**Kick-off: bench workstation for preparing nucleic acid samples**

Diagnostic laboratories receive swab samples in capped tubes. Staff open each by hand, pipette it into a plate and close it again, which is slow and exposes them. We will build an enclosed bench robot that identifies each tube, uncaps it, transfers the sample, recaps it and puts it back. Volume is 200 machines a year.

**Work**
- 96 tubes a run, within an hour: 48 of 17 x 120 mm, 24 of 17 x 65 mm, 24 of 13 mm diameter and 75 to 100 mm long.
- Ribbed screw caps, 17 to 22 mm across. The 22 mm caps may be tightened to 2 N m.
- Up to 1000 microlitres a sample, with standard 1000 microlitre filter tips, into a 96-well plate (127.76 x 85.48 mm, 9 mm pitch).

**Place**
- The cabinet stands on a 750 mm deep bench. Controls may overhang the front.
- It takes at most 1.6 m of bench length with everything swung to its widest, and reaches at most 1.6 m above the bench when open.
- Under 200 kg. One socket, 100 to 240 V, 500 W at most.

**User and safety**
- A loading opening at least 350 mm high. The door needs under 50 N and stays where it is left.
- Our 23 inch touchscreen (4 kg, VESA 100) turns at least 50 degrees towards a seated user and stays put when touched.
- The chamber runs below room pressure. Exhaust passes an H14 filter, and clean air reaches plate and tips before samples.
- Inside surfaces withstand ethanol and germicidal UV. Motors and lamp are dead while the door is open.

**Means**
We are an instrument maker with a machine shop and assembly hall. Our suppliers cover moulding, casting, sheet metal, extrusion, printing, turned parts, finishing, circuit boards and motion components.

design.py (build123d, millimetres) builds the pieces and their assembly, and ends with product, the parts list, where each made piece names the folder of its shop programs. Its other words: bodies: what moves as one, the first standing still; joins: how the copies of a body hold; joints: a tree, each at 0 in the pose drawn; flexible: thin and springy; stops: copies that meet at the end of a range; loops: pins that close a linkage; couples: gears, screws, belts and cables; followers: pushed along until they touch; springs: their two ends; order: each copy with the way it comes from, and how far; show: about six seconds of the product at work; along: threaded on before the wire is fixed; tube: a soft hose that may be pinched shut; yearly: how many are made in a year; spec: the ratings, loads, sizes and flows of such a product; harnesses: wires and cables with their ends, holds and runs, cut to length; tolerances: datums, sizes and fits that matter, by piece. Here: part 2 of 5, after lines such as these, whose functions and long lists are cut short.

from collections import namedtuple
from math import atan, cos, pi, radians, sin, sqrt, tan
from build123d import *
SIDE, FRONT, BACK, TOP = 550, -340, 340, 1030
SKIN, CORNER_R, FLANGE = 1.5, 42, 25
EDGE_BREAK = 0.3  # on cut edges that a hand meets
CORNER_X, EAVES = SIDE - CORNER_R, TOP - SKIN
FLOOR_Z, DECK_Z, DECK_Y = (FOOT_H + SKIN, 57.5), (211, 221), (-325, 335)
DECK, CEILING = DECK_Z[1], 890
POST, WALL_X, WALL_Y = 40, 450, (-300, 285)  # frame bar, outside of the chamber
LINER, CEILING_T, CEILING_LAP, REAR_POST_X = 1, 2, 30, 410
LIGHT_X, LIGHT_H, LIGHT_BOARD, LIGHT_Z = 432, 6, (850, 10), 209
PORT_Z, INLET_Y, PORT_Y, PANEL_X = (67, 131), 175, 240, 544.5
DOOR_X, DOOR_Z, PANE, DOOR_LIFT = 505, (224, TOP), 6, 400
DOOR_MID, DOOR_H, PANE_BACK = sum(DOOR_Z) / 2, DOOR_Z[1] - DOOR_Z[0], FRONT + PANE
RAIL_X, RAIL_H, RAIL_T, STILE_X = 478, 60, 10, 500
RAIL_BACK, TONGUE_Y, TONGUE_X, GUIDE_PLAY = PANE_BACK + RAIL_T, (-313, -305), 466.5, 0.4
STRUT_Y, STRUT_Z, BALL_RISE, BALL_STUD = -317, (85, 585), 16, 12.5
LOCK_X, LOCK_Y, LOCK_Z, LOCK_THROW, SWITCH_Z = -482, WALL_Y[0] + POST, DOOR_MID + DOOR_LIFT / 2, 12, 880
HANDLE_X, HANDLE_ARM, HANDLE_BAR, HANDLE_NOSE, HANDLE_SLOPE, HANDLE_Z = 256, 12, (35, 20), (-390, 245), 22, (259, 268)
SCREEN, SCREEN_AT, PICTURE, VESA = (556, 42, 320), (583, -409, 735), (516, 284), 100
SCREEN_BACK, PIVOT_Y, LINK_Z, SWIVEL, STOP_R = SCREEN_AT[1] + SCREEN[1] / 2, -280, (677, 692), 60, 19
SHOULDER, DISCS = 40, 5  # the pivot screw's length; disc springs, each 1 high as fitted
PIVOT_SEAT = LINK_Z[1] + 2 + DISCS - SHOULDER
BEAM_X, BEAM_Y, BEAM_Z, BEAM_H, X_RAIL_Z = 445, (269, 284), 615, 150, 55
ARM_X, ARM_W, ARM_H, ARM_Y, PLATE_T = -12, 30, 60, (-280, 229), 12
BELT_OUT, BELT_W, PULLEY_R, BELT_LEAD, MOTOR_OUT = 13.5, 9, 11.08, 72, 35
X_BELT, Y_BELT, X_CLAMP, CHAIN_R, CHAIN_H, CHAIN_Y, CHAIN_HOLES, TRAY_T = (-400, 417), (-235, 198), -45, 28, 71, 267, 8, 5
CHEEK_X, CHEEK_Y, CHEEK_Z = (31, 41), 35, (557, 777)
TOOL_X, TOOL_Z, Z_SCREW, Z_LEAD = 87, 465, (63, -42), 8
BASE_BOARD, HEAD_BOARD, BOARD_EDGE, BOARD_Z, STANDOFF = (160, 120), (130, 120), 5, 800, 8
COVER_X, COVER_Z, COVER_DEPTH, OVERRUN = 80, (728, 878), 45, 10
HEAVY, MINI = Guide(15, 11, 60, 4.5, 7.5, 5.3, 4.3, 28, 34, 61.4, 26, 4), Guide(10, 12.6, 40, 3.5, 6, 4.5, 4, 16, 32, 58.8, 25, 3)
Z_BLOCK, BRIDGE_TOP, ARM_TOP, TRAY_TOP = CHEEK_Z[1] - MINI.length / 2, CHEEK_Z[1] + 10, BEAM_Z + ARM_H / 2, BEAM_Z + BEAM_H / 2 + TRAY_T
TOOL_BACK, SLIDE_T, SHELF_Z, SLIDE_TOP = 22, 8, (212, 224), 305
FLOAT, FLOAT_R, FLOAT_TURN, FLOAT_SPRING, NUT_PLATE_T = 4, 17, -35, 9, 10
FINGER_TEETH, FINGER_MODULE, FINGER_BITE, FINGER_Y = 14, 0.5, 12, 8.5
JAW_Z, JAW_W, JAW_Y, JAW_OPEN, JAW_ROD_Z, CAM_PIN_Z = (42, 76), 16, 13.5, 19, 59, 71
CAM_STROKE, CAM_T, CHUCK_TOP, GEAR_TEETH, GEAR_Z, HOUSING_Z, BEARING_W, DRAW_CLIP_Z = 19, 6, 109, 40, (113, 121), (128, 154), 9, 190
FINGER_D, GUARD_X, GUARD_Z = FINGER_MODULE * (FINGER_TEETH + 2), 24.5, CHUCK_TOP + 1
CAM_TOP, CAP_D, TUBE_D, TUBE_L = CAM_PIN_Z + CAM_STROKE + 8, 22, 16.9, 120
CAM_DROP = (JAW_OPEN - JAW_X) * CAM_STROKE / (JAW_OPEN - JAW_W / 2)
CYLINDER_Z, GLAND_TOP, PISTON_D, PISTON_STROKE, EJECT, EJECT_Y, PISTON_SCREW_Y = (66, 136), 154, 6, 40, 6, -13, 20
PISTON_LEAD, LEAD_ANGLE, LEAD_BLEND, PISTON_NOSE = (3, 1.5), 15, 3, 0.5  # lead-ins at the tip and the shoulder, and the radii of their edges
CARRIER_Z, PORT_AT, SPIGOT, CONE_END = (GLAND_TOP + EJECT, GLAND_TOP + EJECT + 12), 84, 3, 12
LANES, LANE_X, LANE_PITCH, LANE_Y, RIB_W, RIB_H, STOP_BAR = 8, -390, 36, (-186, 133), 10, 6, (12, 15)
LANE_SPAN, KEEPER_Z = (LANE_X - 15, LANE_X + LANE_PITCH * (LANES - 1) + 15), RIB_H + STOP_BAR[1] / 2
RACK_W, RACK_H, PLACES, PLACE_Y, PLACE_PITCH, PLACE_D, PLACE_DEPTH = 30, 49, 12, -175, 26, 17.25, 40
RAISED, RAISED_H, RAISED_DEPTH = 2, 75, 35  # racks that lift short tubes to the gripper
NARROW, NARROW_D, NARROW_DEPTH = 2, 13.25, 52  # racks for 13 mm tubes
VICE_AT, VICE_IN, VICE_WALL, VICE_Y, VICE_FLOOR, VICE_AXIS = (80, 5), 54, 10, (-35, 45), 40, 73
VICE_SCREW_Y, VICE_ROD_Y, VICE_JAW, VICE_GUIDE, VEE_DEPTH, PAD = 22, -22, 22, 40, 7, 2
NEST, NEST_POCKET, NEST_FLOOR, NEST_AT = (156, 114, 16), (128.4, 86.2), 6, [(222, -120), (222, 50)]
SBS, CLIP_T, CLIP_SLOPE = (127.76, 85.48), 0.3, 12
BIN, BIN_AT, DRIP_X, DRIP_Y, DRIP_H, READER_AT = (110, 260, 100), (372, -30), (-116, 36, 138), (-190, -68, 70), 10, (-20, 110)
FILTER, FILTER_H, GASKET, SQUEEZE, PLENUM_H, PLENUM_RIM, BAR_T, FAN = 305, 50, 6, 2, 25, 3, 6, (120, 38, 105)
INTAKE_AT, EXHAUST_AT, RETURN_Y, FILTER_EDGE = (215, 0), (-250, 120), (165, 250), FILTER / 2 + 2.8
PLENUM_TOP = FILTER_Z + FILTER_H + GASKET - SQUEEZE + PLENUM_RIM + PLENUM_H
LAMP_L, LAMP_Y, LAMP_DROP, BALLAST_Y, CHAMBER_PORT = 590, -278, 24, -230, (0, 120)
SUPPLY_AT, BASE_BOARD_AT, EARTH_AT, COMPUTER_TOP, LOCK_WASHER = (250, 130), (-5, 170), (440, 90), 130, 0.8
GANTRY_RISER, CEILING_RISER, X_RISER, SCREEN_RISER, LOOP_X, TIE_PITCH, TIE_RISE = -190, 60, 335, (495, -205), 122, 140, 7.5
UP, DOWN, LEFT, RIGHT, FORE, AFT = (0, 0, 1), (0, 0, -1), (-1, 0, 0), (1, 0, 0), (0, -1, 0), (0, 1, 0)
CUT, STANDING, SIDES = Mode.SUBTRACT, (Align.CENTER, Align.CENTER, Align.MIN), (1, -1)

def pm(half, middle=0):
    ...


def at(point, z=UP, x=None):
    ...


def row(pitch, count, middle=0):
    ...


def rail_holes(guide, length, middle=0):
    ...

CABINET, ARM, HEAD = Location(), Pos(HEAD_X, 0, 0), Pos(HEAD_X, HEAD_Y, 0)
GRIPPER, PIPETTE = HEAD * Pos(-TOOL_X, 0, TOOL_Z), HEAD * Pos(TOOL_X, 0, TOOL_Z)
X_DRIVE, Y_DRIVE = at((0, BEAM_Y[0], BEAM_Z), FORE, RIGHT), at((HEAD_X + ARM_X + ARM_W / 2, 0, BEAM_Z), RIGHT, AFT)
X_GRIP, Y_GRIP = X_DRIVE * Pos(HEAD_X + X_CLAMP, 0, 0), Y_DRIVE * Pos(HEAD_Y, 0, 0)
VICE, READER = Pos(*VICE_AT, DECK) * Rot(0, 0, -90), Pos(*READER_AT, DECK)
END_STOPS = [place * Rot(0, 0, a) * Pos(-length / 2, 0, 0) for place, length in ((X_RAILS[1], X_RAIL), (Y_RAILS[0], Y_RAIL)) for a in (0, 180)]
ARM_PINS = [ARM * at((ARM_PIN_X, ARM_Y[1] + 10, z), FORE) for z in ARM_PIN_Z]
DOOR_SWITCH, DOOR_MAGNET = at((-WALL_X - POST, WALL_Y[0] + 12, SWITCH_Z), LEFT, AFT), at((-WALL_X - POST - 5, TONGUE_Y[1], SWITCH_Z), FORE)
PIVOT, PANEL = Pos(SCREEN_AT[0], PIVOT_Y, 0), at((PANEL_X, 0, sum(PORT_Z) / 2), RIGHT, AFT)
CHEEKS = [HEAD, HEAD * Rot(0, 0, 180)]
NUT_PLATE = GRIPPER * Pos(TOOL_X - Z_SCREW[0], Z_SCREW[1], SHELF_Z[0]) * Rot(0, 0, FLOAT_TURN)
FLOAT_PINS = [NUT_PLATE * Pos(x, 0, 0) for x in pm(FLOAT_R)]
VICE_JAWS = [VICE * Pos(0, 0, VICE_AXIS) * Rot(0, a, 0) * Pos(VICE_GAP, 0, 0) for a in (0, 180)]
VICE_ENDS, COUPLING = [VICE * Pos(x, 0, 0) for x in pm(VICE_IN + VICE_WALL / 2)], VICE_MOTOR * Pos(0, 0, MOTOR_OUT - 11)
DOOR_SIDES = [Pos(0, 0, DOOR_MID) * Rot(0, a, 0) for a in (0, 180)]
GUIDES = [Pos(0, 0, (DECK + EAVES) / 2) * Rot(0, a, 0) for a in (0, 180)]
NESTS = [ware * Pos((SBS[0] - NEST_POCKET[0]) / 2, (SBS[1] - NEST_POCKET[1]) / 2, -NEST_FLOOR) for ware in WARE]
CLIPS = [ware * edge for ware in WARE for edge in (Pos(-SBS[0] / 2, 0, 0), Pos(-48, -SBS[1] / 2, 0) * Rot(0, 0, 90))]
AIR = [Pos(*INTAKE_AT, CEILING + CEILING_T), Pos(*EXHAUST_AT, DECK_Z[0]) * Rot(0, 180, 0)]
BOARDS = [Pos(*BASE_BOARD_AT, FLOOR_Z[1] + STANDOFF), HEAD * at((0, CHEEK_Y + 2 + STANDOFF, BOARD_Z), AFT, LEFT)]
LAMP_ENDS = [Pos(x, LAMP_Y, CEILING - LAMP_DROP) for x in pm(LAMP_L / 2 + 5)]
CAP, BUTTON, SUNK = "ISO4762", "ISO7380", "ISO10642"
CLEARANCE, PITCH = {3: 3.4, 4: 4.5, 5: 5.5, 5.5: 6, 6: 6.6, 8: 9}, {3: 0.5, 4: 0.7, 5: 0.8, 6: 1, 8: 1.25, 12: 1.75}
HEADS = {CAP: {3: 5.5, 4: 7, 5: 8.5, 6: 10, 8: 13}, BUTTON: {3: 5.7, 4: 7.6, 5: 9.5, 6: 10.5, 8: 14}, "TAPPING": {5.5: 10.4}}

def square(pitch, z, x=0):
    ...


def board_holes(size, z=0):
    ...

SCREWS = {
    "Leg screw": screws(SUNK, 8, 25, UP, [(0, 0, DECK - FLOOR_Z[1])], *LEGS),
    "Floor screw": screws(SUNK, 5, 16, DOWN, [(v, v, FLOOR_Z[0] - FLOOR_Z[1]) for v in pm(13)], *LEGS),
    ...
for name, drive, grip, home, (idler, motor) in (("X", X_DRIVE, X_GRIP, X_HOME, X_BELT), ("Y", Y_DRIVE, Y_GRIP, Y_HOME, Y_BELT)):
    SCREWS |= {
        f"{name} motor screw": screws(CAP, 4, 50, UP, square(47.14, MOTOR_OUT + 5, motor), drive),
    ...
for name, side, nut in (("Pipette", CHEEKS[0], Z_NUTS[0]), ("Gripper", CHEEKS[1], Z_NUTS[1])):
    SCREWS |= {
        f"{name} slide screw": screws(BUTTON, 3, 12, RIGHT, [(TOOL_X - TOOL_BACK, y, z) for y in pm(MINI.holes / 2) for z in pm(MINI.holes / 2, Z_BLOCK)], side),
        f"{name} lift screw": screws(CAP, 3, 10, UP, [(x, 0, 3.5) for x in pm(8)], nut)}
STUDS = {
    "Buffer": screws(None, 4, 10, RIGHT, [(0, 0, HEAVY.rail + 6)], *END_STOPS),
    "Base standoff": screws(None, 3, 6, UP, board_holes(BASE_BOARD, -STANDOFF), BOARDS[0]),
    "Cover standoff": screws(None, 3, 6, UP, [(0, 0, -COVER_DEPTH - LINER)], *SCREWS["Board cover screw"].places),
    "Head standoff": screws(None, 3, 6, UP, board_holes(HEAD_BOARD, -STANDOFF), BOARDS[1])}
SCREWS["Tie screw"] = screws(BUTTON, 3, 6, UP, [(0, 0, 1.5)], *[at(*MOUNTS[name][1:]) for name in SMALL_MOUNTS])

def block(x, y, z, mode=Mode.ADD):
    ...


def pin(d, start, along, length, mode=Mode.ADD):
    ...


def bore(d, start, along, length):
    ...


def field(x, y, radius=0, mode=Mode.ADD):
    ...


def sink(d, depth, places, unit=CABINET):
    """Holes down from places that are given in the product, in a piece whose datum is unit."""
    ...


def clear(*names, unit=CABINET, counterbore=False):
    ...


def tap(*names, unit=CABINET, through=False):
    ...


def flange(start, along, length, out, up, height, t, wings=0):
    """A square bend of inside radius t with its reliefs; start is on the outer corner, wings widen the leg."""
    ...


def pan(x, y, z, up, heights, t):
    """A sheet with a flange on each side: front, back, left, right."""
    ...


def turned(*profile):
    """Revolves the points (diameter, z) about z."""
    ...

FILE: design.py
# Door
def make_pane():
    with BuildPart() as pane:
        block(pm(DOOR_X), (FRONT, PANE_BACK), DOOR_Z)
        with BuildSketch(Plane.XZ.offset(-PANE_BACK)):  # room for the handle's sleeves
            with Locations(*[(x, sum(HANDLE_Z) / 2) for x in pm(HANDLE_X - HANDLE_ARM / 2)]):
                SlotCenterToCenter(HANDLE_Z[1] - HANDLE_Z[0], 7, rotation=90)
        extrude(amount=PANE, mode=CUT)
    return pane.part


def make_stile(dressed=True):
    with BuildPart() as stile:
        with BuildSketch() as section:
            field((STILE_X - 10, STILE_X), (PANE_BACK, TONGUE_Y[1]))
            field((RAIL_X, STILE_X), (PANE_BACK, RAIL_BACK))
            field((TONGUE_X, STILE_X), TONGUE_Y)
            fillet(section.vertices(), 0.5)
        extrude(amount=DOOR_H / 2, both=True)
        if dressed:  # the sawn ends
            chamfer(stile.faces().filter_by(Plane.XY).edges(), EDGE_BREAK)
        clear("Stile screw", unit=DOOR_SIDES[0])
        for z in pm(DOOR_MID - STRUT_Z[1]):
            bore(6, (STILE_X, STRUT_Y, z), LEFT, 10)
        # the lock's bolt holds the shut door on its seal; with no other hole it can't go home while the door is up
        bore(8.8, (-LOCK_X, TONGUE_Y[1], DOOR_MID - LOCK_Z), FORE, TONGUE_Y[1] - TONGUE_Y[0])
        sink(6.1, 3, [DOOR_MAGNET * Pos(0, 0, 3)], DOOR_SIDES[1])
    return stile.part


def make_door_rail(z):
    with BuildPart() as rail:
        block(pm(RAIL_X), (PANE_BACK, RAIL_BACK), (z, z + RAIL_H))
        tap("Stile screw")
        clear("Handle screw")
    return rail.part


def make_top_rail():
    return make_door_rail(DOOR_Z[1] - RAIL_H)


def make_bottom_rail():
    return make_door_rail(DOOR_Z[0])


def make_door_guide():
    with BuildPart() as guide:
        block((WALL_X, RAIL_X - 2), (RAIL_BACK + 2, WALL_Y[0]), pm((EAVES - DECK) / 2 - 1))
        block((TONGUE_X - 1, RAIL_X), (TONGUE_Y[0] - GUIDE_PLAY, TONGUE_Y[1] + GUIDE_PLAY), pm(DOOR_H), CUT)
        clear("Guide screw", unit=GUIDES[0], counterbore=True)
    return guide.part


def make_door_stop():
    with BuildPart() as stop:
        with BuildSketch(Plane.YZ):
            field((PANE_BACK + 3, -260), (0, 40), 2)
            with Locations((-290, 20), (-270, 20)):
                Circle(CLEARANCE[4] / 2, mode=CUT)
        extrude(amount=2.5, both=True)
    return stop.part


def make_strut_block():
    with BuildPart() as anchor:
        Box(20, 30, 39, align=STANDING)
        bore(6, (10, 0, STRUT_Z[0] - FLOOR_Z[1]), LEFT, 20)
        clear("Strut block screw", unit=Pos(STILE_X - 10, STRUT_Y, FLOOR_Z[1]))
    return anchor.part


def make_sill_seal():
    with BuildPart() as seal:  # soft, open cells
        block(pm(RAIL_X), (PANE_BACK, RAIL_BACK - 1), (DOOR_Z[0] - 5, DOOR_Z[0]))
    return seal.part


HANDLE = Pos(0, *HANDLE_NOSE) * Rot(HANDLE_SLOPE, 0, 0)
HANDLE_PINS = [HANDLE * at((s * (HANDLE_X - HANDLE_ARM), y, 0), (s, 0, 0)) * Pos(0, 0, -10) for s in SIDES for y in (0, HANDLE_BAR[0] - HANDLE_BAR[1])]


def make_handle_bar():
    with BuildPart() as bar:
        with BuildSketch(Plane.YZ):
            with Locations(((HANDLE_BAR[0] - HANDLE_BAR[1]) / 2, 0)):
                RectangleRounded(*HANDLE_BAR, 9.5)
        extrude(amount=HANDLE_X - HANDLE_ARM, both=True)
        sink(4.98, 13, [place * Pos(0, 0, 10) for place in HANDLE_PINS], HANDLE)
    return bar.part


def make_handle_arm(s):
    with BuildPart() as arm:
        with BuildSketch(Plane.YZ.offset(s * (HANDLE_X - HANDLE_ARM / 2))):
            with Locations(Pos(*HANDLE_NOSE) * Rot(0, 0, HANDLE_SLOPE) * Pos(50, 0)):
                SlotCenterToCenter(100, HANDLE_BAR[1])
            field((FRONT, 0), (0, TOP), mode=CUT)
        extrude(amount=HANDLE_ARM / 2, both=True)
        sink(5.1, 9, [place * Pos(0, 0, 19) for place in HANDLE_PINS])
        sink(4, 27, SCREWS["Handle screw"].places)
    return arm.part


def make_right_handle_arm():
    return make_handle_arm(1)


def make_left_handle_arm():
    return make_handle_arm(-1)


# Screen arm
def make_screen_post():
    with BuildPart() as post:
        block((WALL_X + POST - SCREEN_AT[0], 30), pm(15, 4), pm(25, LINK_Z[0] - 27))
        bore(10.02, (0, 0, PIVOT_SEAT), UP, SHOULDER)
        bore(8, (0, 0, PIVOT_SEAT), DOWN, 18)
        bore(7.98, (STOP_R, 0, LINK_Z[0] - 2), DOWN, 16)
        tap("Screen post screw", unit=PIVOT)
    return post.part


def make_screen_link():
    with BuildPart() as link:
        with BuildSketch(Plane.XY.offset(LINK_Z[0])):
            Circle(28)
            field(pm(28), (SCREEN_BACK + 5 - PIVOT_Y, 0))
            Circle(10.03 / 2, mode=CUT)
            with BuildLine(mode=Mode.PRIVATE) as track:
                CenterArc((0, 0), STOP_R, -SWIVEL, SWIVEL)
            SlotArc(track.wire(), 8.2, mode=CUT)
        extrude(amount=LINK_Z[1] - LINK_Z[0])
        tap("Link screw", unit=PIVOT)
    return link.part


def make_friction_washer():
    with BuildPart() as washer:
        Cylinder(14, 2, align=STANDING)
        Hole(5.2)
    return washer.part


def make_screen_plate():
    with BuildPart() as plate:
        with BuildSketch(Plane.XZ.offset(-SCREEN_BACK)):
            field(pm(60, SCREEN_AT[0]), pm(60, SCREEN_AT[2]), 10)
        extrude(amount=-5)
        clear("Screen screw", "Link screw")  # VESA 100
    return plate.part


# Gantry
def make_beam():
    with BuildPart() as beam:
        block(pm(BEAM_X), pm(BEAM_H / 2), (BEAM_Y[0] - BEAM_Y[1], 0))
        clear("Beam screw", unit=X_DRIVE)
        tap("X rail screw", "End stop screw", "X motor screw", "X tensioner screw", "X sensor screw", unit=X_DRIVE, through=True)
        tap("Chain tray screw", "Tie screw", unit=X_DRIVE)
    return beam.part


def make_x_plate():
    with BuildPart() as plate:
        with BuildSketch(Plane.XZ.offset(-ARM_Y[1])):
            field((-68, 20), pm(BEAM_H / 2, BEAM_Z), 4)
        extrude(amount=-PLATE_T)
        clear("X carriage screw", "Arm screw", "X belt block screw", unit=ARM)
        sink(5.03, PLATE_T, [place * Pos(0, 0, 10) for place in ARM_PINS], ARM)
        tap("Chain arm screw", unit=ARM, through=True)
    return plate.part


def make_arm():
    with BuildPart() as arm:
        block(pm(ARM_W / 2, ARM_X), ARM_Y, pm(ARM_H / 2, BEAM_Z))
        sink(4.98, 12, [place * Pos(0, 0, 22) for place in ARM_PINS], ARM)
        tap("Arm screw", "Y rail screw", "End stop screw", "Y motor screw", "Y tensioner screw", "Y sensor screw", "Y chain screw", "Tie screw", unit=ARM)
    return arm.part


def make_end_stop():
    with BuildPart() as stop:
        block((-15, 0), pm(ARM_W / 2), (0, HEAVY.height - 1))
        clear("End stop screw", unit=END_STOPS[0])
        tap("Buffer", unit=END_STOPS[0], through=True)
    return stop.part


def make_tensioner():
    with BuildPart() as plate:
        with BuildSketch():
            field((-42, 12), pm(14), 3)
            Circle(2.5, mode=CUT)
            with Locations((-28, -6), (-28, 6)):
                SlotCenterToCenter(8, CLEARANCE[4], mode=CUT)
        extrude(amount=6)
    return plate.part


def make_belt_block():
    with BuildPart() as holder:
        block(pm(20), (-PULLEY_R - 1.2 - 15, -PULLEY_R - 1.2), (3, HEAVY.height))
        tap("X belt screw", unit=X_GRIP)
        tap("Y belt block screw", unit=Y_GRIP)
    return holder.part


def make_chain_tray():
    with BuildPart() as tray:
        block((-170, 330), (CHAIN_Y - 17, BEAM_Y[1]), (TRAY_TOP - TRAY_T, TRAY_TOP))
        clear("Chain tray screw")
        tap("X chain screw", "Tie screw")
    return tray.part


def make_chain_arm():
    top = TRAY_TOP + CHAIN_H + 3
    with BuildPart() as bracket:
        block(pm(29, -61), (ARM_Y[1] - 2, ARM_Y[1]), (BEAM_Z + 30, top - 5))
        flange((-90, ARM_Y[1] - 2, top), RIGHT, 58, UP, AFT, 52, 2)
        clear("Chain arm screw", unit=ARM)
        tap("X link screw", "Tie screw", unit=ARM)
    return bracket.part


def make_saddle():
    with BuildPart() as saddle:
        with BuildSketch(Plane.XY.offset(CHEEK_Z[0])):
            RectangleRounded(100, 2 * CHEEK_Y, 3)
        extrude(amount=-PLATE_T)
        clear("Y carriage screw", "Saddle screw", unit=HEAD)
    return saddle.part


def make_cheek():
    with BuildPart() as cheek:
        block(CHEEK_X, pm(CHEEK_Y), CHEEK_Z)
        tap("Saddle screw", "Bridge screw", unit=HEAD)
        for side in CHEEKS:
            tap("Z rail screw", "Z sensor screw", unit=side, through=True)
        clear("Y belt block screw", unit=HEAD, counterbore=True)
    return cheek.part


def make_bridge():
    with BuildPart() as bridge:
        with BuildSketch(Plane.XY.offset(CHEEK_Z[1])):
            field(pm(Z_SCREW[0] + 25), (Z_SCREW[1] - 23, CHEEK_Y), 5)
            with Locations(*[(x, Z_SCREW[1]) for x in pm(Z_SCREW[0])]):
                Circle(11.2, mode=CUT)
        extrude(amount=BRIDGE_TOP - CHEEK_Z[1])
        clear("Bridge screw", "Z motor screw", unit=HEAD)
        tap("Board plate screw", unit=HEAD)
    return bridge.part


def make_board_plate():
    low = ARM_TOP + CHAIN_H + 1
    with BuildPart() as plate:
        with BuildSketch(Plane.XZ.offset(-CHEEK_Y)):
            field(pm(COVER_X), COVER_Z)
            field(pm(LOOP_X + 9), (737, 762))  # wings for the tools' cables
            field(pm(16, ARM_X), (low + 5, BOARD_Z))
            with Locations(*[(s * x, z) for s in SIDES for x, z in ((45, COVER_Z[0] + 2), (48, COVER_Z[1] - 3), (COVER_X - 4, BOARD_Z))]):  # wires leave the cover
                RectangleRounded(16, 16, 3, mode=CUT)
        extrude(amount=-2)
        flange((ARM_X - 16, CHEEK_Y + 2, low), RIGHT, 32, DOWN, FORE, 52, 2)
        clear("Board plate screw", unit=HEAD)
        sink(CLEARANCE[3], 2, STUDS["Head standoff"].places, HEAD)
        tap("Y link screw", "Tie screw", "Cover standoff", unit=HEAD)
    return plate.part


def make_board_cover():
    with BuildPart() as cover:
        pan(pm(COVER_X), [z - BOARD_Z for z in COVER_Z], COVER_DEPTH + LINER - STANDOFF, DOWN, [COVER_DEPTH + LINER] * 4, LINER)
        block(pm(6, -ARM_X), pm(2, COVER_Z[0] - BOARD_Z), (-STANDOFF, 26), CUT)  # the gantry's wires come in from below
        clear("Board cover screw", unit=BOARDS[1])
    return cover.part


def make_slide(s, low, unit, *through):
    with BuildPart() as slide:
        with BuildSketch(Plane.YZ.offset(-s * (TOOL_BACK + SLIDE_T / 2))):
            field(pm(24), (low, SLIDE_TOP), 3)
        extrude(amount=SLIDE_T / 2, both=True)
        clear(*through, unit=unit)
    return slide.part


def make_shelf(s, rear, hole, *lobes):
    with BuildPart() as shelf:
        with BuildSketch(Plane.XY.offset(SHELF_Z[0])) as plan:
            field((-s * TOOL_BACK, s * 28), (Z_SCREW[1], rear))
            for x, y in (((-s * 36, s * 28), pm(13, Z_SCREW[1])), *lobes):
                field(x, y)
            fillet(plan.vertices(), 3.5)
            with Locations((s * (Z_SCREW[0] - TOOL_X), Z_SCREW[1])):
                Circle(hole / 2, mode=CUT)
        extrude(amount=SHELF_Z[1] - SHELF_Z[0])
    return shelf.part


# Cap gripper
def make_gripper_slide():
    return make_slide(-1, HOUSING_Z[0] + 0.5, GRIPPER, "Gripper slide screw", "Housing screw", "Gripper shelf screw")


def make_gripper_shelf():
    with BuildPart() as shelf:
        add(make_shelf(-1, 21, 11.5, ((-28, 46), (-60, -38))))
        bore(22.2, (0, 0, SHELF_Z[1]), DOWN, 12)
        for d, depth in ((6.2, 12), (9.6, FLOAT_SPRING)):
            sink(d, depth, [place * Pos(0, 0, depth) for place in FLOAT_PINS], GRIPPER)
        clear("Grip motor screw", unit=GRIPPER)
        tap("Gripper shelf screw", "Tie screw", unit=GRIPPER)
    return shelf.part


def make_nut_plate():
    with BuildPart() as plate:  # the gripper lies on it, and floats up its rail when a cap pushes back
        with BuildSketch():
            Circle(12.5)
            SlotCenterToCenter(2 * FLOAT_R, 13)
            Circle(5.2, mode=CUT)
            with GridLocations(2 * FLOAT_R, 0, 2, 1):
                Circle(2.5, mode=CUT)
        extrude(amount=-NUT_PLATE_T)
        tap("Gripper lift screw", unit=NUT_PLATE, through=True)
    return plate.part


def make_float_spring():
    return make_ring(7.8, 9, FLOAT_SPRING)


def make_housing():
    low, top = HOUSING_Z
    with BuildPart() as housing:
        with BuildSketch(Plane.XY.offset(low)):
            field(pm(TOOL_BACK), (-TOOL_BACK, GEAR_TEETH + TOOL_BACK), 2)
        extrude(amount=top - low)
        block(pm(TOOL_BACK), (21, GEAR_TEETH + TOOL_BACK), (low + 5, top), CUT)
        bore(28, (0, 0, low), UP, top - low)
        for z, way in ((low, UP), (top, DOWN)):  # seats of two 6002, one on each side of the shoulder
            bore(31.98, (0, 0, z), way, BEARING_W)
        bore(22.1, (0, GEAR_TEETH, low), UP, 5)
        clear("Cap motor screw", unit=GRIPPER)
        tap("Housing screw", "Guard screw", unit=GRIPPER)
    return housing.part


def make_bearing_spacer():  # takes the pressing force from one inner ring to the other
    return make_ring(15.25, 19, HOUSING_Z[1] - HOUSING_Z[0] - 2 * BEARING_W)


def make_gear_guard():
    with BuildPart() as guard:
        with BuildSketch(Plane.XY.offset(GUARD_Z)):
            field(pm(GUARD_X), (-GUARD_X, GEAR_TEETH + GUARD_X), 4)
        extrude(amount=HOUSING_Z[0] - GUARD_Z)
        with BuildSketch(Plane.XY.offset(GUARD_Z + 2)):
            with Locations((0, GEAR_TEETH / 2)):
                SlotCenterToCenter(GEAR_TEETH, GEAR_TEETH + 4, rotation=90)
        extrude(amount=HOUSING_Z[0] - GUARD_Z, mode=CUT)
        bore(35.5, (0, 0, GUARD_Z), UP, 2)
        clear("Guard screw", unit=GRIPPER)
        tap("Spindle sensor screw", unit=GRIPPER, through=True)
    return guard.part


def involute_gear(low, high, teeth=GEAR_TEETH, module=1):
    """20 degrees, 0.1 of backlash."""
    pitch, angle = module * teeth / 2, radians(20)
    base = pitch * cos(angle)

    def flank(h, s):
        roll = sqrt(max((pitch + module * h) / base, 1) ** 2 - 1)
        return Vector(pitch + module * h, 0).rotate(Axis.Z, s * 180 / pi * ((pi / 2 - 0.1 / module) / teeth + tan(angle) - angle - roll + atan(roll)))

    with BuildSketch(mode=Mode.PRIVATE) as tooth:
        with BuildLine():
            for s in SIDES:
                ThreePointArc(*[flank(h, s) for h in (-1.3, -0.3, 1)])
            for h in (-1.3, 1):
                Line(flank(h, 1), flank(h, -1))
        make_face()
    with BuildSketch(Plane.XY.offset(low)) as wheel:
        Circle(pitch - 1.25 * module)
        with PolarLocations(0, teeth):
            add(tooth.sketch)
    extrude(wheel.sketch, amount=high - low)


def make_spindle():
    seat, top = HOUSING_Z
    with BuildPart() as spindle:
        involute_gear(*GEAR_Z)
        turned((0, CHUCK_TOP - 3), (11.4, CHUCK_TOP - 3), (11.97, CHUCK_TOP - 2.7), (11.97, CHUCK_TOP), (34, CHUCK_TOP), (34, GEAR_Z[0]), (0, GEAR_Z[0]))  # the chuck's pilot and seat
        turned((0, GEAR_Z[1]), (18, GEAR_Z[1]), (18, seat), (15.01, seat), (15.01, top), (14.3, top), (14.3, top + 1.3), (15.01, top + 1.3), (15.01, top + 3.5), (14, top + 4), (0, top + 4))
        bore(8.2, (0, 0, CHUCK_TOP - 3), UP, 60)
        tap("Chuck screw", unit=GRIPPER, through=True)
    return spindle.part


def make_pinion():
    low = GEAR_Z[0]
    with BuildPart() as pinion:
        involute_gear(low, low + 7)
        pin(18, (0, 0, low + 7), UP, 7.5)
        bore(8.02, (0, 0, low), UP, 20)
        bore(4, (0, 0, low + 11), RIGHT, 9)
    return pinion.part


def make_chuck():
    inside = JAW_OPEN + JAW_W / 2
    with BuildPart() as chuck:
        with BuildSketch(Plane.XZ) as side:
            field(pm(inside + 6), (JAW_ROD_Z - 8, CHUCK_TOP), 2)
            field(pm(inside), (0, CHUCK_TOP - 10), 3.5, CUT)
        extrude(amount=JAW_Y, both=True)
        bore(12, (0, 0, CHUCK_TOP), DOWN, 10)
        for y in pm(FINGER_Y):
            bore(6.03, (-40, y, JAW_ROD_Z), RIGHT, 80)
        clear("Chuck screw", unit=GRIPPER, counterbore=True)
    return chuck.part


def make_jaw():
    with BuildPart() as jaw:
        with BuildSketch(Plane.YZ):
            field(pm(JAW_Y), JAW_Z)
            field(pm(CAM_T / 2 + 0.2), (JAW_Z[0] + 3, 2 * JAW_Z[1]), 3, CUT)
        extrude(amount=JAW_W / 2, both=True)
        for y, d in ((FINGER_Y, 5.98), (-FINGER_Y, 6.2)):  # fast on one rod, free on the other
            bore(d, (-JAW_W, y, JAW_ROD_Z), RIGHT, 2 * JAW_W)
            bore(5, (0, y, JAW_Z[0]), UP, 11)
        bore(3.98, (0, -JAW_Y, CAM_PIN_Z), AFT, 2 * JAW_Y)
    return jaw.part


def make_finger():
    relief = FINGER_BITE + 6
    with BuildPart() as finger:  # its teeth go between the ribs of a cap
        involute_gear(0, FINGER_BITE, FINGER_TEETH, FINGER_MODULE)
        turned((0, FINGER_BITE), (5.7, FINGER_BITE), (5.7, relief), (FINGER_D, relief), (FINGER_D, JAW_Z[0]), (5.03, JAW_Z[0]), (5.03, JAW_Z[0] + 8.5), (4.5, JAW_Z[0] + 9), (0, JAW_Z[0] + 9))
    return finger.part


def make_cam():
    wide, top = JAW_OPEN + 6.5, CAM_TOP
    with BuildPart() as cam:
        with BuildSketch(Plane.XZ) as face:
            Polygon((-wide, CAM_PIN_Z - 5), (wide, CAM_PIN_Z - 5), (wide, CAM_PIN_Z + 3), (11, top), (-11, top), (-wide, CAM_PIN_Z + 3), align=None)
            fillet(face.vertices(), 2)
            for s in SIDES:
                middle = Vector(s * (JAW_OPEN + JAW_W / 2) / 2, CAM_PIN_Z + CAM_STROKE / 2)
                SlotCenterPoint(middle, middle + (Vector(s * JAW_OPEN, CAM_PIN_Z) - middle) * 1.05, 4.2, mode=CUT)
        extrude(amount=CAM_T / 2, both=True)
        bore(4, (0, 0, top), DOWN, 10)
    return cam.part


def make_draw_rod():
    low, clip = CAM_TOP, DRAW_CLIP_Z
    with BuildPart() as rod:
        turned((0, low - 7), (3, low - 7), (4, low - 6.5), (4, low - 1.5), (3, low - 1.5), (3, low), (8, low), (8, clip), (6, clip), (6, clip + 0.75), (8, clip + 0.75), (8, clip + 4.5), (2.97, clip + 4.5), (2.97, clip + 7.5), (0, clip + 7.5))
        bore(2.5, (-4, 0, clip - 6), RIGHT, 8)  # for a tommy bar
    return rod.part


def make_grip_spring():
    with BuildPart() as spring:
        turned((9.4, 0), (11, 0), (11, DRAW_CLIP_Z - CAM_DROP - HOUSING_Z[1] - 4), (9.4, DRAW_CLIP_Z - CAM_DROP - HOUSING_Z[1] - 4))
    return spring.part


# Pipette
def make_pipette_slide():
    return make_slide(1, 90, PIPETTE, "Pipette slide screw", "Cylinder screw", "Pipette shelf screw")


def make_pipette_shelf():
    with BuildPart() as shelf:
        add(make_shelf(1, PISTON_SCREW_Y + 22, 10.4))
        bore(22.2, (0, PISTON_SCREW_Y, SHELF_Z[1]), DOWN, 12)
        clear("Piston motor screw", unit=PIPETTE, counterbore=True)
        tap("Pipette shelf screw", "Pipette lift screw", "Piston sensor screw", "Tie screw", unit=PIPETTE)
    return shelf.part


def make_cylinder():
    low, top = CYLINDER_Z
    with BuildPart() as cylinder:
        block((-TOOL_BACK, 18), (-19, 16), CYLINDER_Z)
        bore(6, (0, 0, low), UP, 12)
        bore(PISTON_D + 0.5, (0, 0, top), DOWN, top - low - 12)
        bore(9.3, (0, 0, top), DOWN, SPIGOT + 2.6)  # O-ring 5.5 x 2, under the gland's spigot
        bore(5.2, (0, EJECT_Y, low), UP, top - low)
        bore(6.5, (0, EJECT_Y, low), UP, (top - low) / 2)
        bore(5, (0, 16, PORT_AT), FORE, 8)
        bore(2, (0, 16, PORT_AT), FORE, 16)
        tap("Cylinder screw", "Gland screw", "Tie screw", unit=PIPETTE)
    return cylinder.part


def make_gland():
    with BuildPart() as gland:
        with BuildSketch(Plane.XY.offset(CYLINDER_Z[1])):
            SlotOverall(30, 12)
        extrude(amount=GLAND_TOP - CYLINDER_Z[1])
        pin(9.26, (0, 0, CYLINDER_Z[1]), DOWN, SPIGOT)  # centres the piston in its seal
        bore(PISTON_D, (0, 0, GLAND_TOP), DOWN, GLAND_TOP)
        clear("Gland screw", unit=PIPETTE, counterbore=True)
    return gland.part


def make_piston():
    low, top, d = CYLINDER_Z[0] + 14 + EJECT, CARRIER_Z[0], PISTON_D - 0.05
    tip, shoulder = (d - 2 * length * tan(radians(LEAD_ANGLE)) for length in PISTON_LEAD)
    with BuildPart() as piston:  # lead-ins to ISO 3601-2 for the O-ring 5.5 x 2
        turned((0, low), (tip, low), (d, low + PISTON_LEAD[0]), (d, top - PISTON_LEAD[1]), (shoulder, top), (3, top), (3, top + 1.5), (4, top + 1.5), (4, top + 8.5), (3, top + 9), (0, top + 9))
        fillet(piston.edges().filter_by(GeomType.CIRCLE).group_by(SortBy.RADIUS)[-1], LEAD_BLEND)
        fillet(piston.edges().filter_by(GeomType.CIRCLE).sort_by(Axis.Z)[0], PISTON_NOSE)
        bore(2, (-d / 2, 0, top - 3), RIGHT, d)  # for a tommy bar
    return piston.part


def make_carrier():
    with BuildPart() as carrier:
        with BuildSketch(Plane.XY.offset(CARRIER_Z[0])):
            field(pm(13), (EJECT_Y - 6, PISTON_SCREW_Y + 12), 4)
            Circle(2, mode=CUT)
            with Locations((0, PISTON_SCREW_Y)):
                Circle(5.2, mode=CUT)
        extrude(amount=CARRIER_Z[1] - CARRIER_Z[0])
        tap("Carrier screw", unit=PIPETTE, through=True)
    return carrier.part


def make_cone():
    top = CYLINDER_Z[0]
    with BuildPart() as cone:  # tip cone 1000 with a lead-in; its thread goes in with sealant
        taper = [(6.8 + 0.07 * z, CONE_END + z) for z in (0.5, 13)]
        turned((3.2, CONE_END), (5.8, CONE_END), *taper, (8, CONE_END + 13.5), (8, top), (4.7, top), (4.7, top + 2), (6, top + 2), (6, top + 6.5), (5, top + 7), (3.2, top + 7))
        for s in SIDES:  # flats for a 7 mm spanner
            block((s * 3.5, s * 5), pm(4), (top - 5, top), CUT)
    return cone.part


def make_ejector():
    top = CYLINDER_Z[0]
    with BuildPart() as ejector:
        turned((8.25, CONE_END + 10), (10, CONE_END + 10), (12, CONE_END + 16), (12, top - 7), (35, top - 7), (35, top), (8.25, top))
        bore(4, (0, EJECT_Y, top), DOWN, 7)
    return ejector.part


def make_ejector_rod():
    low, top = CYLINDER_Z[0], CARRIER_Z[0]
    with BuildPart() as rod:
        turned((0, low - 6.5), (3, low - 6.5), (4, low - 6), (4, low - 1.5), (3, low - 1.5), (3, low), (5, low), (5, top - 3), (4, top - 3), (4, top - 2.25), (5, top - 2.25), (5, top), (0, top))
        bore(2, (-2.5, 0, top - 8), RIGHT, 5)  # for a tommy bar
    return rod.part


def make_ejector_spring():
    with BuildPart() as spring:
        turned((5.8, 0), (7, 0), (7, CARRIER_Z[0] - 3 - CYLINDER_Z[1]), (5.8, CARRIER_Z[0] - 3 - CYLINDER_Z[1]))
    return spring.part


# Deck ware
def make_clamp_body():
    with BuildPart() as body:  # the tube stands on it
        block(pm(VICE_IN), VICE_Y, (0, VICE_FLOOR))
        clear("Clamp screw", unit=VICE)
        tap("Clamp end screw", "Clamp cover screw", unit=VICE)
    return body.part


def make_clamp_end():
    with BuildPart() as plate:
        with BuildSketch(Plane.YZ):
            field(VICE_Y, (0.5, VICE_AXIS + 22), 3)
            with Locations((VICE_SCREW_Y, VICE_AXIS)):
                Circle(6.98 / 2, mode=CUT)
            with Locations((VICE_ROD_Y, VICE_AXIS)):
                Circle(7.98 / 2, mode=CUT)
        extrude(amount=VICE_WALL / 2, both=True)
        clear("Clamp motor screw", unit=VICE_ENDS[0], counterbore=True)
        clear("Clamp end screw", unit=VICE_ENDS[0])
    return plate.part


def make_clamp_cover():
    top, half = VICE_AXIS + 14.5, VICE_IN - 0.5
    with BuildPart() as cover:
        block(pm(half), (VICE_Y[0] + 1.5 * LINER, VICE_Y[1] - 1.5 * LINER), (top - LINER, top))
        for y, out in ((VICE_Y[0] - LINER, FORE), (VICE_Y[1] + LINER, AFT)):
            flange((-half, y, top), RIGHT, 2 * half, out, DOWN, top - VICE_FLOOR + 16, LINER)
        bore(32, (0, 0, top), DOWN, LINER)
        clear("Clamp cover screw", unit=VICE)
    return cover.part


def make_clamp_jaw():
    mouth, (front, heel), rear = VEE_DEPTH * tan(radians(60)), pm(9, VICE_ROD_Y), VICE_SCREW_Y + 13
    with BuildPart() as jaw:
        with BuildSketch() as plan:
            Polygon((0, front), (VICE_GUIDE, front), (VICE_GUIDE, heel), (VICE_JAW, heel), (VICE_JAW, rear), (0, rear), (0, mouth), (VEE_DEPTH, 0), (0, -mouth), align=None)
            for corner in ((VEE_DEPTH, 0), (VICE_JAW, heel)):
                fillet(plan.vertices().sort_by_distance(corner)[0], 5.2)
        extrude(amount=12, both=True)
        bore(10.4, (0, VICE_SCREW_Y, 0), RIGHT, VICE_JAW)
        bore(9.98, (0, VICE_ROD_Y, 0), RIGHT, VICE_GUIDE)
        tap("Right jaw screw", unit=VICE_JAWS[0])
    return jaw.part


PADS = [jaw * Pos(VEE_DEPTH, 0, 0) * Rot(0, 0, 180 + s * 60) * Pos(6.7, -s * PAD / 2, 0) for jaw in VICE_JAWS for s in SIDES]


def make_clamp_pad():
    with BuildPart() as pad:
        Box(7, PAD, 22)
    return pad.part


def make_reader_stand():
    with BuildPart() as stand:
        block(pm(25), (0, 2), (5, 100))
        flange((-25, 0, 0), RIGHT, 50, DOWN, AFT, 28, 2)
        clear("Reader foot screw", "Reader screw", unit=READER)
    return stand.part


def make_lanes():
    nose, heel = LANE_Y[0], LANE_Y[1] + 1
    with BuildPart() as lanes:  # a comb: racks slide on the deck, each over one pointed rib
        with BuildSketch(Plane.XY.offset(DECK)):
            field(LANE_SPAN, (heel, heel + STOP_BAR[0]), 3)
            with Locations((sum(LANE_SPAN) / 2, 0)), GridLocations(LANE_PITCH, 0, LANES, 1):
                Polygon((-1, nose), (1, nose), (RIB_W / 2, nose + 15), (RIB_W / 2, heel), (-RIB_W / 2, heel), (-RIB_W / 2, nose + 15), align=None)
        extrude(amount=RIB_H)
        clear("Lane screw", "Rack stop screw")
    return lanes.part


def make_rack_stop():
    with BuildPart() as stop:
        block(LANE_SPAN, (LANE_Y[1], LANE_Y[1] + STOP_BAR[0]), pm(STOP_BAR[1] / 2, DECK + KEEPER_Z))
        sink(6.05, STOP_BAR[0], [place * Pos(0, 0, STOP_BAR[0]) for place in SCREWS["Keeper"].places])  # magnets
        clear("Rack stop screw")
    return stop.part


def make_rack(high=RACK_H, d=PLACE_D, depth=PLACE_DEPTH):  # tube 15 hole, also for 10 ml and 16 x 100
    half, nose = RIB_W / 2 + 0.2, LANE_Y[1]
    with BuildPart() as rack:
        with BuildSketch() as plan:
            field(pm(RACK_W / 2), (PLACE_Y - 18, nose))
            field(pm(5), (PLACE_Y - 60, PLACE_Y))  # the grip
            fillet(plan.vertices().group_by(Axis.Y)[-1], 6)
            fillet(plan.vertices().group_by(Axis.Y)[0], 4)
            fillet(plan.vertices().filter_by_position(Axis.Y, PLACE_Y - 19, PLACE_Y - 17).filter_by(lambda v: abs(v.X) < 6), 9.5)
        extrude(amount=high)
        with BuildSketch():  # the groove is flared at the nose and shut at the grip, so the rack goes in one way only
            field(pm(half), (LANE_Y[0] - 3, nose + 10), 4.5)
            Polygon((-half, nose - 12), (half, nose - 12), (7.5, nose), (-7.5, nose), align=None)
        extrude(amount=RIB_H + 0.5, mode=CUT)
        with Locations(*[(0, PLACE_Y + k * PLACE_PITCH, high) for k in range(PLACES)]):
            CounterSinkHole(d / 2, d / 2 + 1, depth, 90)
        with Locations(at((0, nose, KEEPER_Z), AFT)):
            CounterSinkHole(1.5, 3.36, 9.5, 90)
    return rack.part


def make_raised_rack():  # tube 5 hole, for tubes 57 to 88 long
    return make_rack(RAISED_H, PLACE_D, RAISED_DEPTH)


def make_narrow_rack():  # 13x75 hole, also for 13 x 100
    return make_rack(RAISED_H, NARROW_D, NARROW_DEPTH)


def make_nest():
    with BuildPart() as nest:  # SBS nest
        with BuildSketch():
            RectangleRounded(*NEST[:2], 4)
        extrude(amount=NEST[2])
        with BuildSketch(Plane.XY.offset(NEST_FLOOR)):
            Rectangle(*NEST_POCKET)
            with GridLocations(NEST_POCKET[0] - 4, NEST_POCKET[1] - 4, 2, 2):
                Circle(3.5)
            Rectangle(70, 2 * NEST[1])
        extrude(amount=NEST[2], mode=CUT)
        with BuildSketch(*[Plane(NESTS[0].inverse() * clip).offset(-3) for clip in CLIPS[:2]]):
            field((-4, 4), pm(8), 3.5)
        extrude(amount=NEST[2], mode=CUT)
        chamfer(nest.edges().group_by(Axis.Z)[-1], 1)
        clear("Nest screw", unit=NESTS[0])
        tap("Clip screw", unit=NESTS[0])
    return nest.part


def make_nest_clip():
    """Its origin is the lower edge of the ware, on which it presses with 7 N; the slanted leg is its lead-in."""
    top, down = NEST[2] - NEST_FLOOR, Vector(0, -1).rotate(Axis.Z, CLIP_SLOPE)
    back = down.rotate(Axis.Z, -90) * CLIP_T
    outer, inner = down * (top + CLIP_T) / down.Y, back + down * (top - back.Y) / down.Y
    with BuildPart() as clip:
        with BuildSketch(Plane.XZ) as side:
            Polygon(down * 1.5, outer, (-13, top + CLIP_T), (-13, top), inner, down * 1.5 + back, align=None)
            for corner, radius in ((outer, 5 * CLIP_T), (inner, 4 * CLIP_T)):
                fillet(side.vertices().sort_by_distance(corner)[0], radius)
        extrude(amount=5, both=True)
        clear("Clip screw", unit=CLIPS[0])
    return clip.part


def make_fence():
    with BuildPart() as fence:
        with BuildSketch(Plane.XY.offset(DECK)), Locations(BIN_AT):
            RectangleRounded(BIN[0] + 22, BIN[1] + 32, 6)
            RectangleRounded(BIN[0] + 2, BIN[1] + 2, 1, mode=CUT)
        extrude(amount=6)
        clear("Fence screw")
    return fence.part


def make_tip_bin():
    half = BIN[1] / 2 - LINER
    with BuildPart() as trough:
        block(pm(BIN[0] / 2 - 2.5 * LINER), pm(half), (0, LINER))
        for s in SIDES:
            flange((s * BIN[0] / 2, -half, 0), AFT, 2 * half, (s, 0, 0), UP, BIN[2], LINER)
    return trough.part


def make_bin_end():
    with BuildPart() as plate:  # TIG welded all round, so that the bin holds liquid
        with BuildSketch(Plane.XZ) as face:
            field(pm(BIN[0] / 2), (0, BIN[2]))
            fillet(face.vertices().group_by(Axis.Y)[0], 2 * LINER)
        extrude(amount=LINER / 2, both=True)
    return plate.part


def make_drip_tray():
    (left, knee_x, right), (front, knee_y, rear) = DRIP_X, DRIP_Y
    with BuildPart() as tray:  # it lies under the whole way of the removed cap, and of the filled tip from the clamp to the plate
        for z, rim, land, mode in ((0, 0, 0, Mode.ADD), (3, 4, 18, CUT)):
            with BuildSketch(Plane.XY.offset(DECK + z)) as plan:
                field((left + rim, right - rim), (front + rim, knee_y - rim))
                field((left + rim, knee_x - rim), (front + rim, rear - land))
                fillet(plan.vertices(), 12)
            extrude(amount=DRIP_H, mode=mode)
        sink(9.2, DRIP_H, [place * Pos(0, 0, DRIP_H) for place in SCREWS["Tray screw"].places])
    return tray.part


# Air and light
def make_grille():
    with BuildPart() as grille:  # it stands above the deck, so that spills stay out
        with BuildSketch(Plane.XY.offset(DECK)), Locations((EXHAUST_AT[0], sum(RETURN_Y) / 2)):
            RectangleRounded(FILTER - 20, RETURN_Y[1] - RETURN_Y[0] + 20, 6)
            with GridLocations(16, 0, 16, 1):
                SlotOverall(80, 10, rotation=90, mode=CUT)
        extrude(amount=6)
    return grille.part


def make_reflector():
    half = LAMP_L / 2 + 12
    with BuildPart() as reflector:  # it shades the pane
        block(pm(half), (LAMP_Y - 18 + 2.5 * LINER, LAMP_Y + 16), (CEILING - LINER, CEILING))
        flange((-half, LAMP_Y - 18, CEILING), RIGHT, 2 * half, FORE, DOWN, 2 * LAMP_DROP, LINER)
        sink(8, LINER, [place * Pos(0, 0, LAMP_DROP) for place in LAMP_ENDS])
        clear("Lamp screw")
    return reflector.part


def make_filter_gasket():
    with BuildPart() as gasket:
        with BuildSketch():
            Rectangle(FILTER, FILTER)
            RectangleRounded(FILTER - 30, FILTER - 30, 5, mode=CUT)
        extrude(amount=GASKET)
    return gasket.part


def make_plenum():
    with BuildPart() as plenum:  # its corners are sealed with silicone
        pan(pm(FILTER / 2 - 7), pm(FILTER / 2 - 7), PLENUM_TOP, DOWN, [PLENUM_H] * 4, SKIN)
        bore(115.6, (0, 0, PLENUM_TOP), DOWN, SKIN)
        clear("Fan screw", unit=AIR[0])
    return plenum.part


def make_plenum_rim():
    with BuildPart() as rim:
        with BuildSketch():
            RectangleRounded(FILTER - 2, FILTER - 2, 3)
            RectangleRounded(FILTER - 30, FILTER - 30, 5, mode=CUT)
        extrude(amount=PLENUM_RIM)
    return rim.part


def make_filter_bar():
    with BuildPart() as bar:
        Box(20, FILTER + 25, BAR_T, align=STANDING)
        with GridLocations(0, 2 * FILTER_EDGE, 1, 2):
            Hole(CLEARANCE[5] / 2)
    return bar.part


def make_controller_board(size):
    with BuildPart() as board:
        with BuildSketch():
            RectangleRounded(*size, 3)
            with Locations(*board_holes(size)):
                Circle(1.6, mode=CUT)
        extrude(amount=1.6)
    return board.part


def make_light_board():
    with BuildPart() as board:
        with BuildSketch():
            RectangleRounded(*LIGHT_BOARD, 3)
        extrude(amount=1.6)
    return board.part


# Bought parts, to their sizes
def make_screw(standard, d, length):
    with BuildPart() as screw:
        if standard == SUNK:
            turned((0, 0), (2.24 * d, 0), (d, -0.62 * d), (d, -length), (0, -length))
            top = 0
        else:
            head, top, crown, rim, point = HEADS[standard][d], *{CAP: (d, 0.9, 0.9, 0.1), BUTTON: (0.55 * d, 0.5, 0.3, 0.1)}.get(standard, (0.83 * d, 0.67, 0.6, 0.8))
            turned((0, top), (head * crown, top), (head, top * rim), (head, 0), (d, 0), (d, point * d - length), (d - point * d, -length), (0, -length))
        with BuildSketch(Plane.XY.offset(top)):
            RegularPolygon(0.4 * d, 6)
        extrude(amount=-0.4 * d, mode=CUT)
    return screw.part


def make_round(*profile):
    with BuildPart() as piece:
        turned(*profile)
    return piece.part


def make_ring(inside, outside, high):
    return make_round((inside, 0), (outside, 0), (outside, high), (inside, high))

def make_race(inside, outside, high, between, inner):
    play = 0 if inner else 0.04
    bead = [(between + play, 0), (between + play, high / 3 - play), (between + 0.4 + play, high / 3 - play), (between + 0.4 + play, 2 * high / 3 + play), (between + play, 2 * high / 3 + play), (between + play, high)]
    return make_round(*bead, *[(inside if inner else outside, z) for z in (high, 0)])


def make_hexagon(flats, high, hole, stud=0):
    with BuildPart() as nut:
        with BuildSketch():
            RegularPolygon(flats / 2, 6, major_radius=False)
        extrude(amount=high)
        bore(hole, (0, 0, high), DOWN, high - 2 * bool(stud))
        if stud:
            pin(hole, (0, 0, 0), DOWN, stud)
    return nut.part


def make_clip(groove, outside, t):
    with BuildPart() as clip:
        add(make_ring(groove, outside, t))
        block((0, outside), pm(0.4 * groove), (0, t), CUT)
    return clip.part


def make_o_ring():
    with BuildPart() as ring:
        Torus(3.75, 1)
    return ring.part


def make_magnet():
    return make_round((0, 0), (6, 0), (6, 3), (0, 3))


def make_foot():
    with BuildPart() as foot:
        turned((0, 0), (38, 0), (44, 3), (44, 10), (36, 13), (12, 14), (12, 85), (0, 85))
        with BuildSketch(Plane.XY.offset(13)):
            RegularPolygon(9, 6)
        extrude(amount=8)
    return foot.part


def rail_section(guide, length, play, mode=Mode.ADD):
    w, n, h = 7.5 + play, guide.waist / 2 + play, guide.rail
    half = [(w, -play), (w, h * 0.45), (n, h * 0.58), (n, h * 0.68), (w, h * 0.8), (w, h + play)]
    with BuildSketch(Plane.YZ, mode=Mode.PRIVATE) as section:
        Polygon(*half, *[(-y, z) for y, z in half[::-1]], align=None)
    extrude(section.sketch, amount=length / 2, both=True, mode=mode)


def make_rail(guide, length):
    with BuildPart() as rail:
        rail_section(guide, length, 0)
        with Locations(*[(x, 0, guide.rail) for x in rail_holes(guide, length)]):
            CounterBoreHole(guide.hole / 2, guide.head / 2, guide.sink)
    return rail.part


def make_carriage(guide):
    with BuildPart() as carriage:
        block(pm(guide.length / 2), pm(guide.width / 2), (guide.gap, guide.height))
        rail_section(guide, guide.length, 0.05, CUT)
        for point in square(guide.holes, guide.height):
            bore(guide.thread, point, DOWN, guide.thread + 1.5)
    return carriage.part


def make_stepper(side, length, pitch, pilot, shaft, rise=2):
    with BuildPart() as motor:
        block(pm(side / 2), pm(side / 2), (-length, 0))
        chamfer(motor.edges().filter_by(Axis.Z), side / 12)
        pin(pilot, (0, 0, 0), UP, rise)
        bore(shaft + 0.1, (0, 0, rise), DOWN, rise + 20)
        for x, y, _ in square(pitch, 0):
            if side > 50:
                bore(5, (x, y, 0), DOWN, 5)
                block(pm(8, x * 1.15), pm(8, y * 1.15), (-length, -5), CUT)
            else:
                bore(3, (x, y, 0), DOWN, 5)
    return motor.part


def make_shaft(d, length, flat=0):
    with BuildPart() as shaft:
        pin(d, (0, 0, -10), UP, length + 10)
        if flat:
            block((flat - d / 2, d), pm(d), (length - 15, length), CUT)
    return shaft.part


def make_twin_screw():
    half = VICE_IN - 1.2
    with BuildPart() as screw:  # its journals are thinner than the nuts' bores
        turned((0, -half - 21), (4.97, -half - 21), (4.97, -half), (8, -half), (8, half), (4.97, half), (4.97, half + 8), (0, half + 8))
        block((2, 5), pm(5), (-half - 21, -half - 12), CUT)
    return screw.part


def make_coupling():
    with BuildPart() as coupling:
        turned((5.02, -10), (16, -10), (16, 10), (5.02, 10))
        for z in pm(5.5):
            bore(4, (0, 0, z), RIGHT, 8)
    return coupling.part


def make_lead_nut():
    with BuildPart() as nut:
        turned((8, -11.5), (10.2, -11.5), (10.2, 0), (22, 0), (22, 3.5), (8, 3.5))
        with PolarLocations(8, 4):
            Cylinder(1.75, 3.5, align=STANDING, mode=CUT)
    return nut.part


def make_gear_motor():
    with BuildPart() as motor:
        turned((8.1, 2.5), (22, 2.5), (22, 0), (36, 0), (36, -110.5), (0, -110.5), (0, -12), (8.1, -12))
        for point in square(28 / sqrt(2), 0):
            bore(3, point, DOWN, 7)
    return motor.part


def make_pulley(hole, hub):
    flanged = [(26, -6.3), (26, -5.1), (2 * PULLEY_R, -5.1), (2 * PULLEY_R, 5.1), (26, 5.1), (26, 6.3)]
    with BuildPart() as pulley:
        turned((hole, -6.3), *flanged, *([(18, 6.3), (18, 6.3 + hub)] if hub else []), (hole, 6.3 + hub))
        if hub:
            bore(4, (0, 0, 10), RIGHT, 9)
    return pulley.part


def make_belt(span):
    with BuildPart() as belt:
        with BuildSketch(Plane.XY.offset(BELT_OUT)):
            with Locations((sum(span) / 2, 0)):
                SlotCenterToCenter(span[1] - span[0], 2 * PULLEY_R + 2.4)
                SlotCenterToCenter(span[1] - span[0], 2 * PULLEY_R, mode=CUT)
        extrude(amount=BELT_W / 2, both=True)
    return belt.part


def make_belt_clamp():
    with BuildPart() as clamp:
        block(pm(20), (-PULLEY_R, 4 - PULLEY_R), pm(10.5, BELT_OUT))
        clear("X belt screw", unit=X_GRIP)
    return clamp.part


def make_home_sensor():
    with BuildPart() as sensor:
        Box(24, 8, 8, align=STANDING)
        Hole(1.6)
    return sensor.part


def make_chain(travel, offset):
    """Its fixed end is at the origin, its moving end offset along x."""
    bend = travel / 4 + 20 + offset / 2
    with BuildPart() as chain:
        for high, wide, mode in ((15, 24, Mode.ADD), (10, 15, CUT)):
            with BuildSketch(Plane.XZ):
                field((-travel, bend + CHAIN_R + high / 2), pm(CHAIN_R + high / 2, CHAIN_H / 2), CHAIN_R + high / 2 - 0.01)
                field((-travel, bend + CHAIN_R - high / 2), pm(CHAIN_R - high / 2, CHAIN_H / 2), CHAIN_R - high / 2 - 0.01, CUT)
                field((-2 * travel, 0), (0, CHAIN_H / 2), mode=CUT)
                field((-2 * travel, offset), (CHAIN_H / 2, CHAIN_H), mode=CUT)
            extrude(amount=wide / 2, both=True, mode=mode)
        block(pm(travel), pm(7.5), (CHAIN_H - 12.5, CHAIN_H), CUT)
        block((-20, 0), pm(12), (0, 2))
        with Locations(*[(-10, y, 2) for y in pm(CHAIN_HOLES / 2)]):
            CounterSinkHole(1.7, 3.36, 2, 90)
    return chain.part


def make_chain_end():
    with BuildPart() as link:
        Box(14, 14, 2, align=STANDING)
        with GridLocations(0, CHAIN_HOLES, 1, 2):
            Hole(1.6)
    return link.part


def make_strut_end(tube):
    """Half of a gas spring along z, from the ball on its stud."""
    length = STRUT_Z[1] - STRUT_Z[0]
    with BuildPart() as end:
        if tube:
            turned((0, 8), (16, 8), (16, -8), (10, -8), (10, -20), (28, -20), (28, 25 - length), (8.1, 25 - length), (8.1, -24), (0, -24))
        else:
            turned((0, -8), (16, -8), (16, 8), (10, 8), (10, 20), (8, 20), (8, length - 30), (0, length - 30))
        pin(9, (0, 0, 0), LEFT, BALL_RISE)
        pin(6, (-BALL_RISE, 0, 0), LEFT, BALL_STUD)
    return end.part


def make_unit(x, y, z, *threads, unit=CABINET):
    """A bought case with tapped holes for its screws."""
    with BuildPart() as case:
        block(x, y, z)
        for name in threads:
            sink(SCREWS[name].d, SCREWS[name].length + 1, SCREWS[name].places, unit)
    return case.part


def make_lock():
    with BuildPart() as lock:
        add(make_unit(pm(15, LOCK_X), (LOCK_Y, LOCK_Y + 70), pm(21, LOCK_Z), "Lock screw"))
        bore(8.2, (LOCK_X, LOCK_Y, LOCK_Z), AFT, 25 + LOCK_THROW)
    return lock.part


def make_screen():
    x, y, z = SCREEN_AT
    with BuildPart() as screen:
        add(make_unit(pm(SCREEN[0] / 2, x), pm(SCREEN[1] / 2, y), pm(SCREEN[2] / 2, z), "Screen screw"))
        fillet(screen.edges().filter_by(Axis.Y).filter_by(lambda e: e.length > 30), 5)
        chamfer(screen.faces().sort_by(Axis.Y)[-1].outer_wire().edges(), 4)
        block(pm(PICTURE[0] / 2 + 1, x), pm(2, y - SCREEN[1] / 2), pm(PICTURE[1] / 2 + 1, z + 3), CUT)
    return screen.part


def make_computer():
    with BuildPart() as computer:
        add(make_unit((455, PANEL_X - SKIN), (205, 325), (FLOOR_Z[1], COMPUTER_TOP), "Computer screw"))
        for z, high in zip(row(19, 3, sum(PORT_Z) / 2), (11, 6, 6)):  # network and two USB sockets
            block(pm(10, PANEL_X), pm(7, PORT_Y), pm(high / 2, z), CUT)
    return computer.part


def make_supply():
    x, y = SUPPLY_AT
    with BuildPart() as supply:
        add(make_unit(pm(107.5, x), pm(57.5, y), (FLOOR_Z[1], FLOOR_Z[1] + 30), "Supply screw"))
        block((x + 90.5, x + 110), pm(60, y), (FLOOR_Z[1] + 17, FLOOR_Z[1] + 30), CUT)  # the terminals' step
    return supply.part
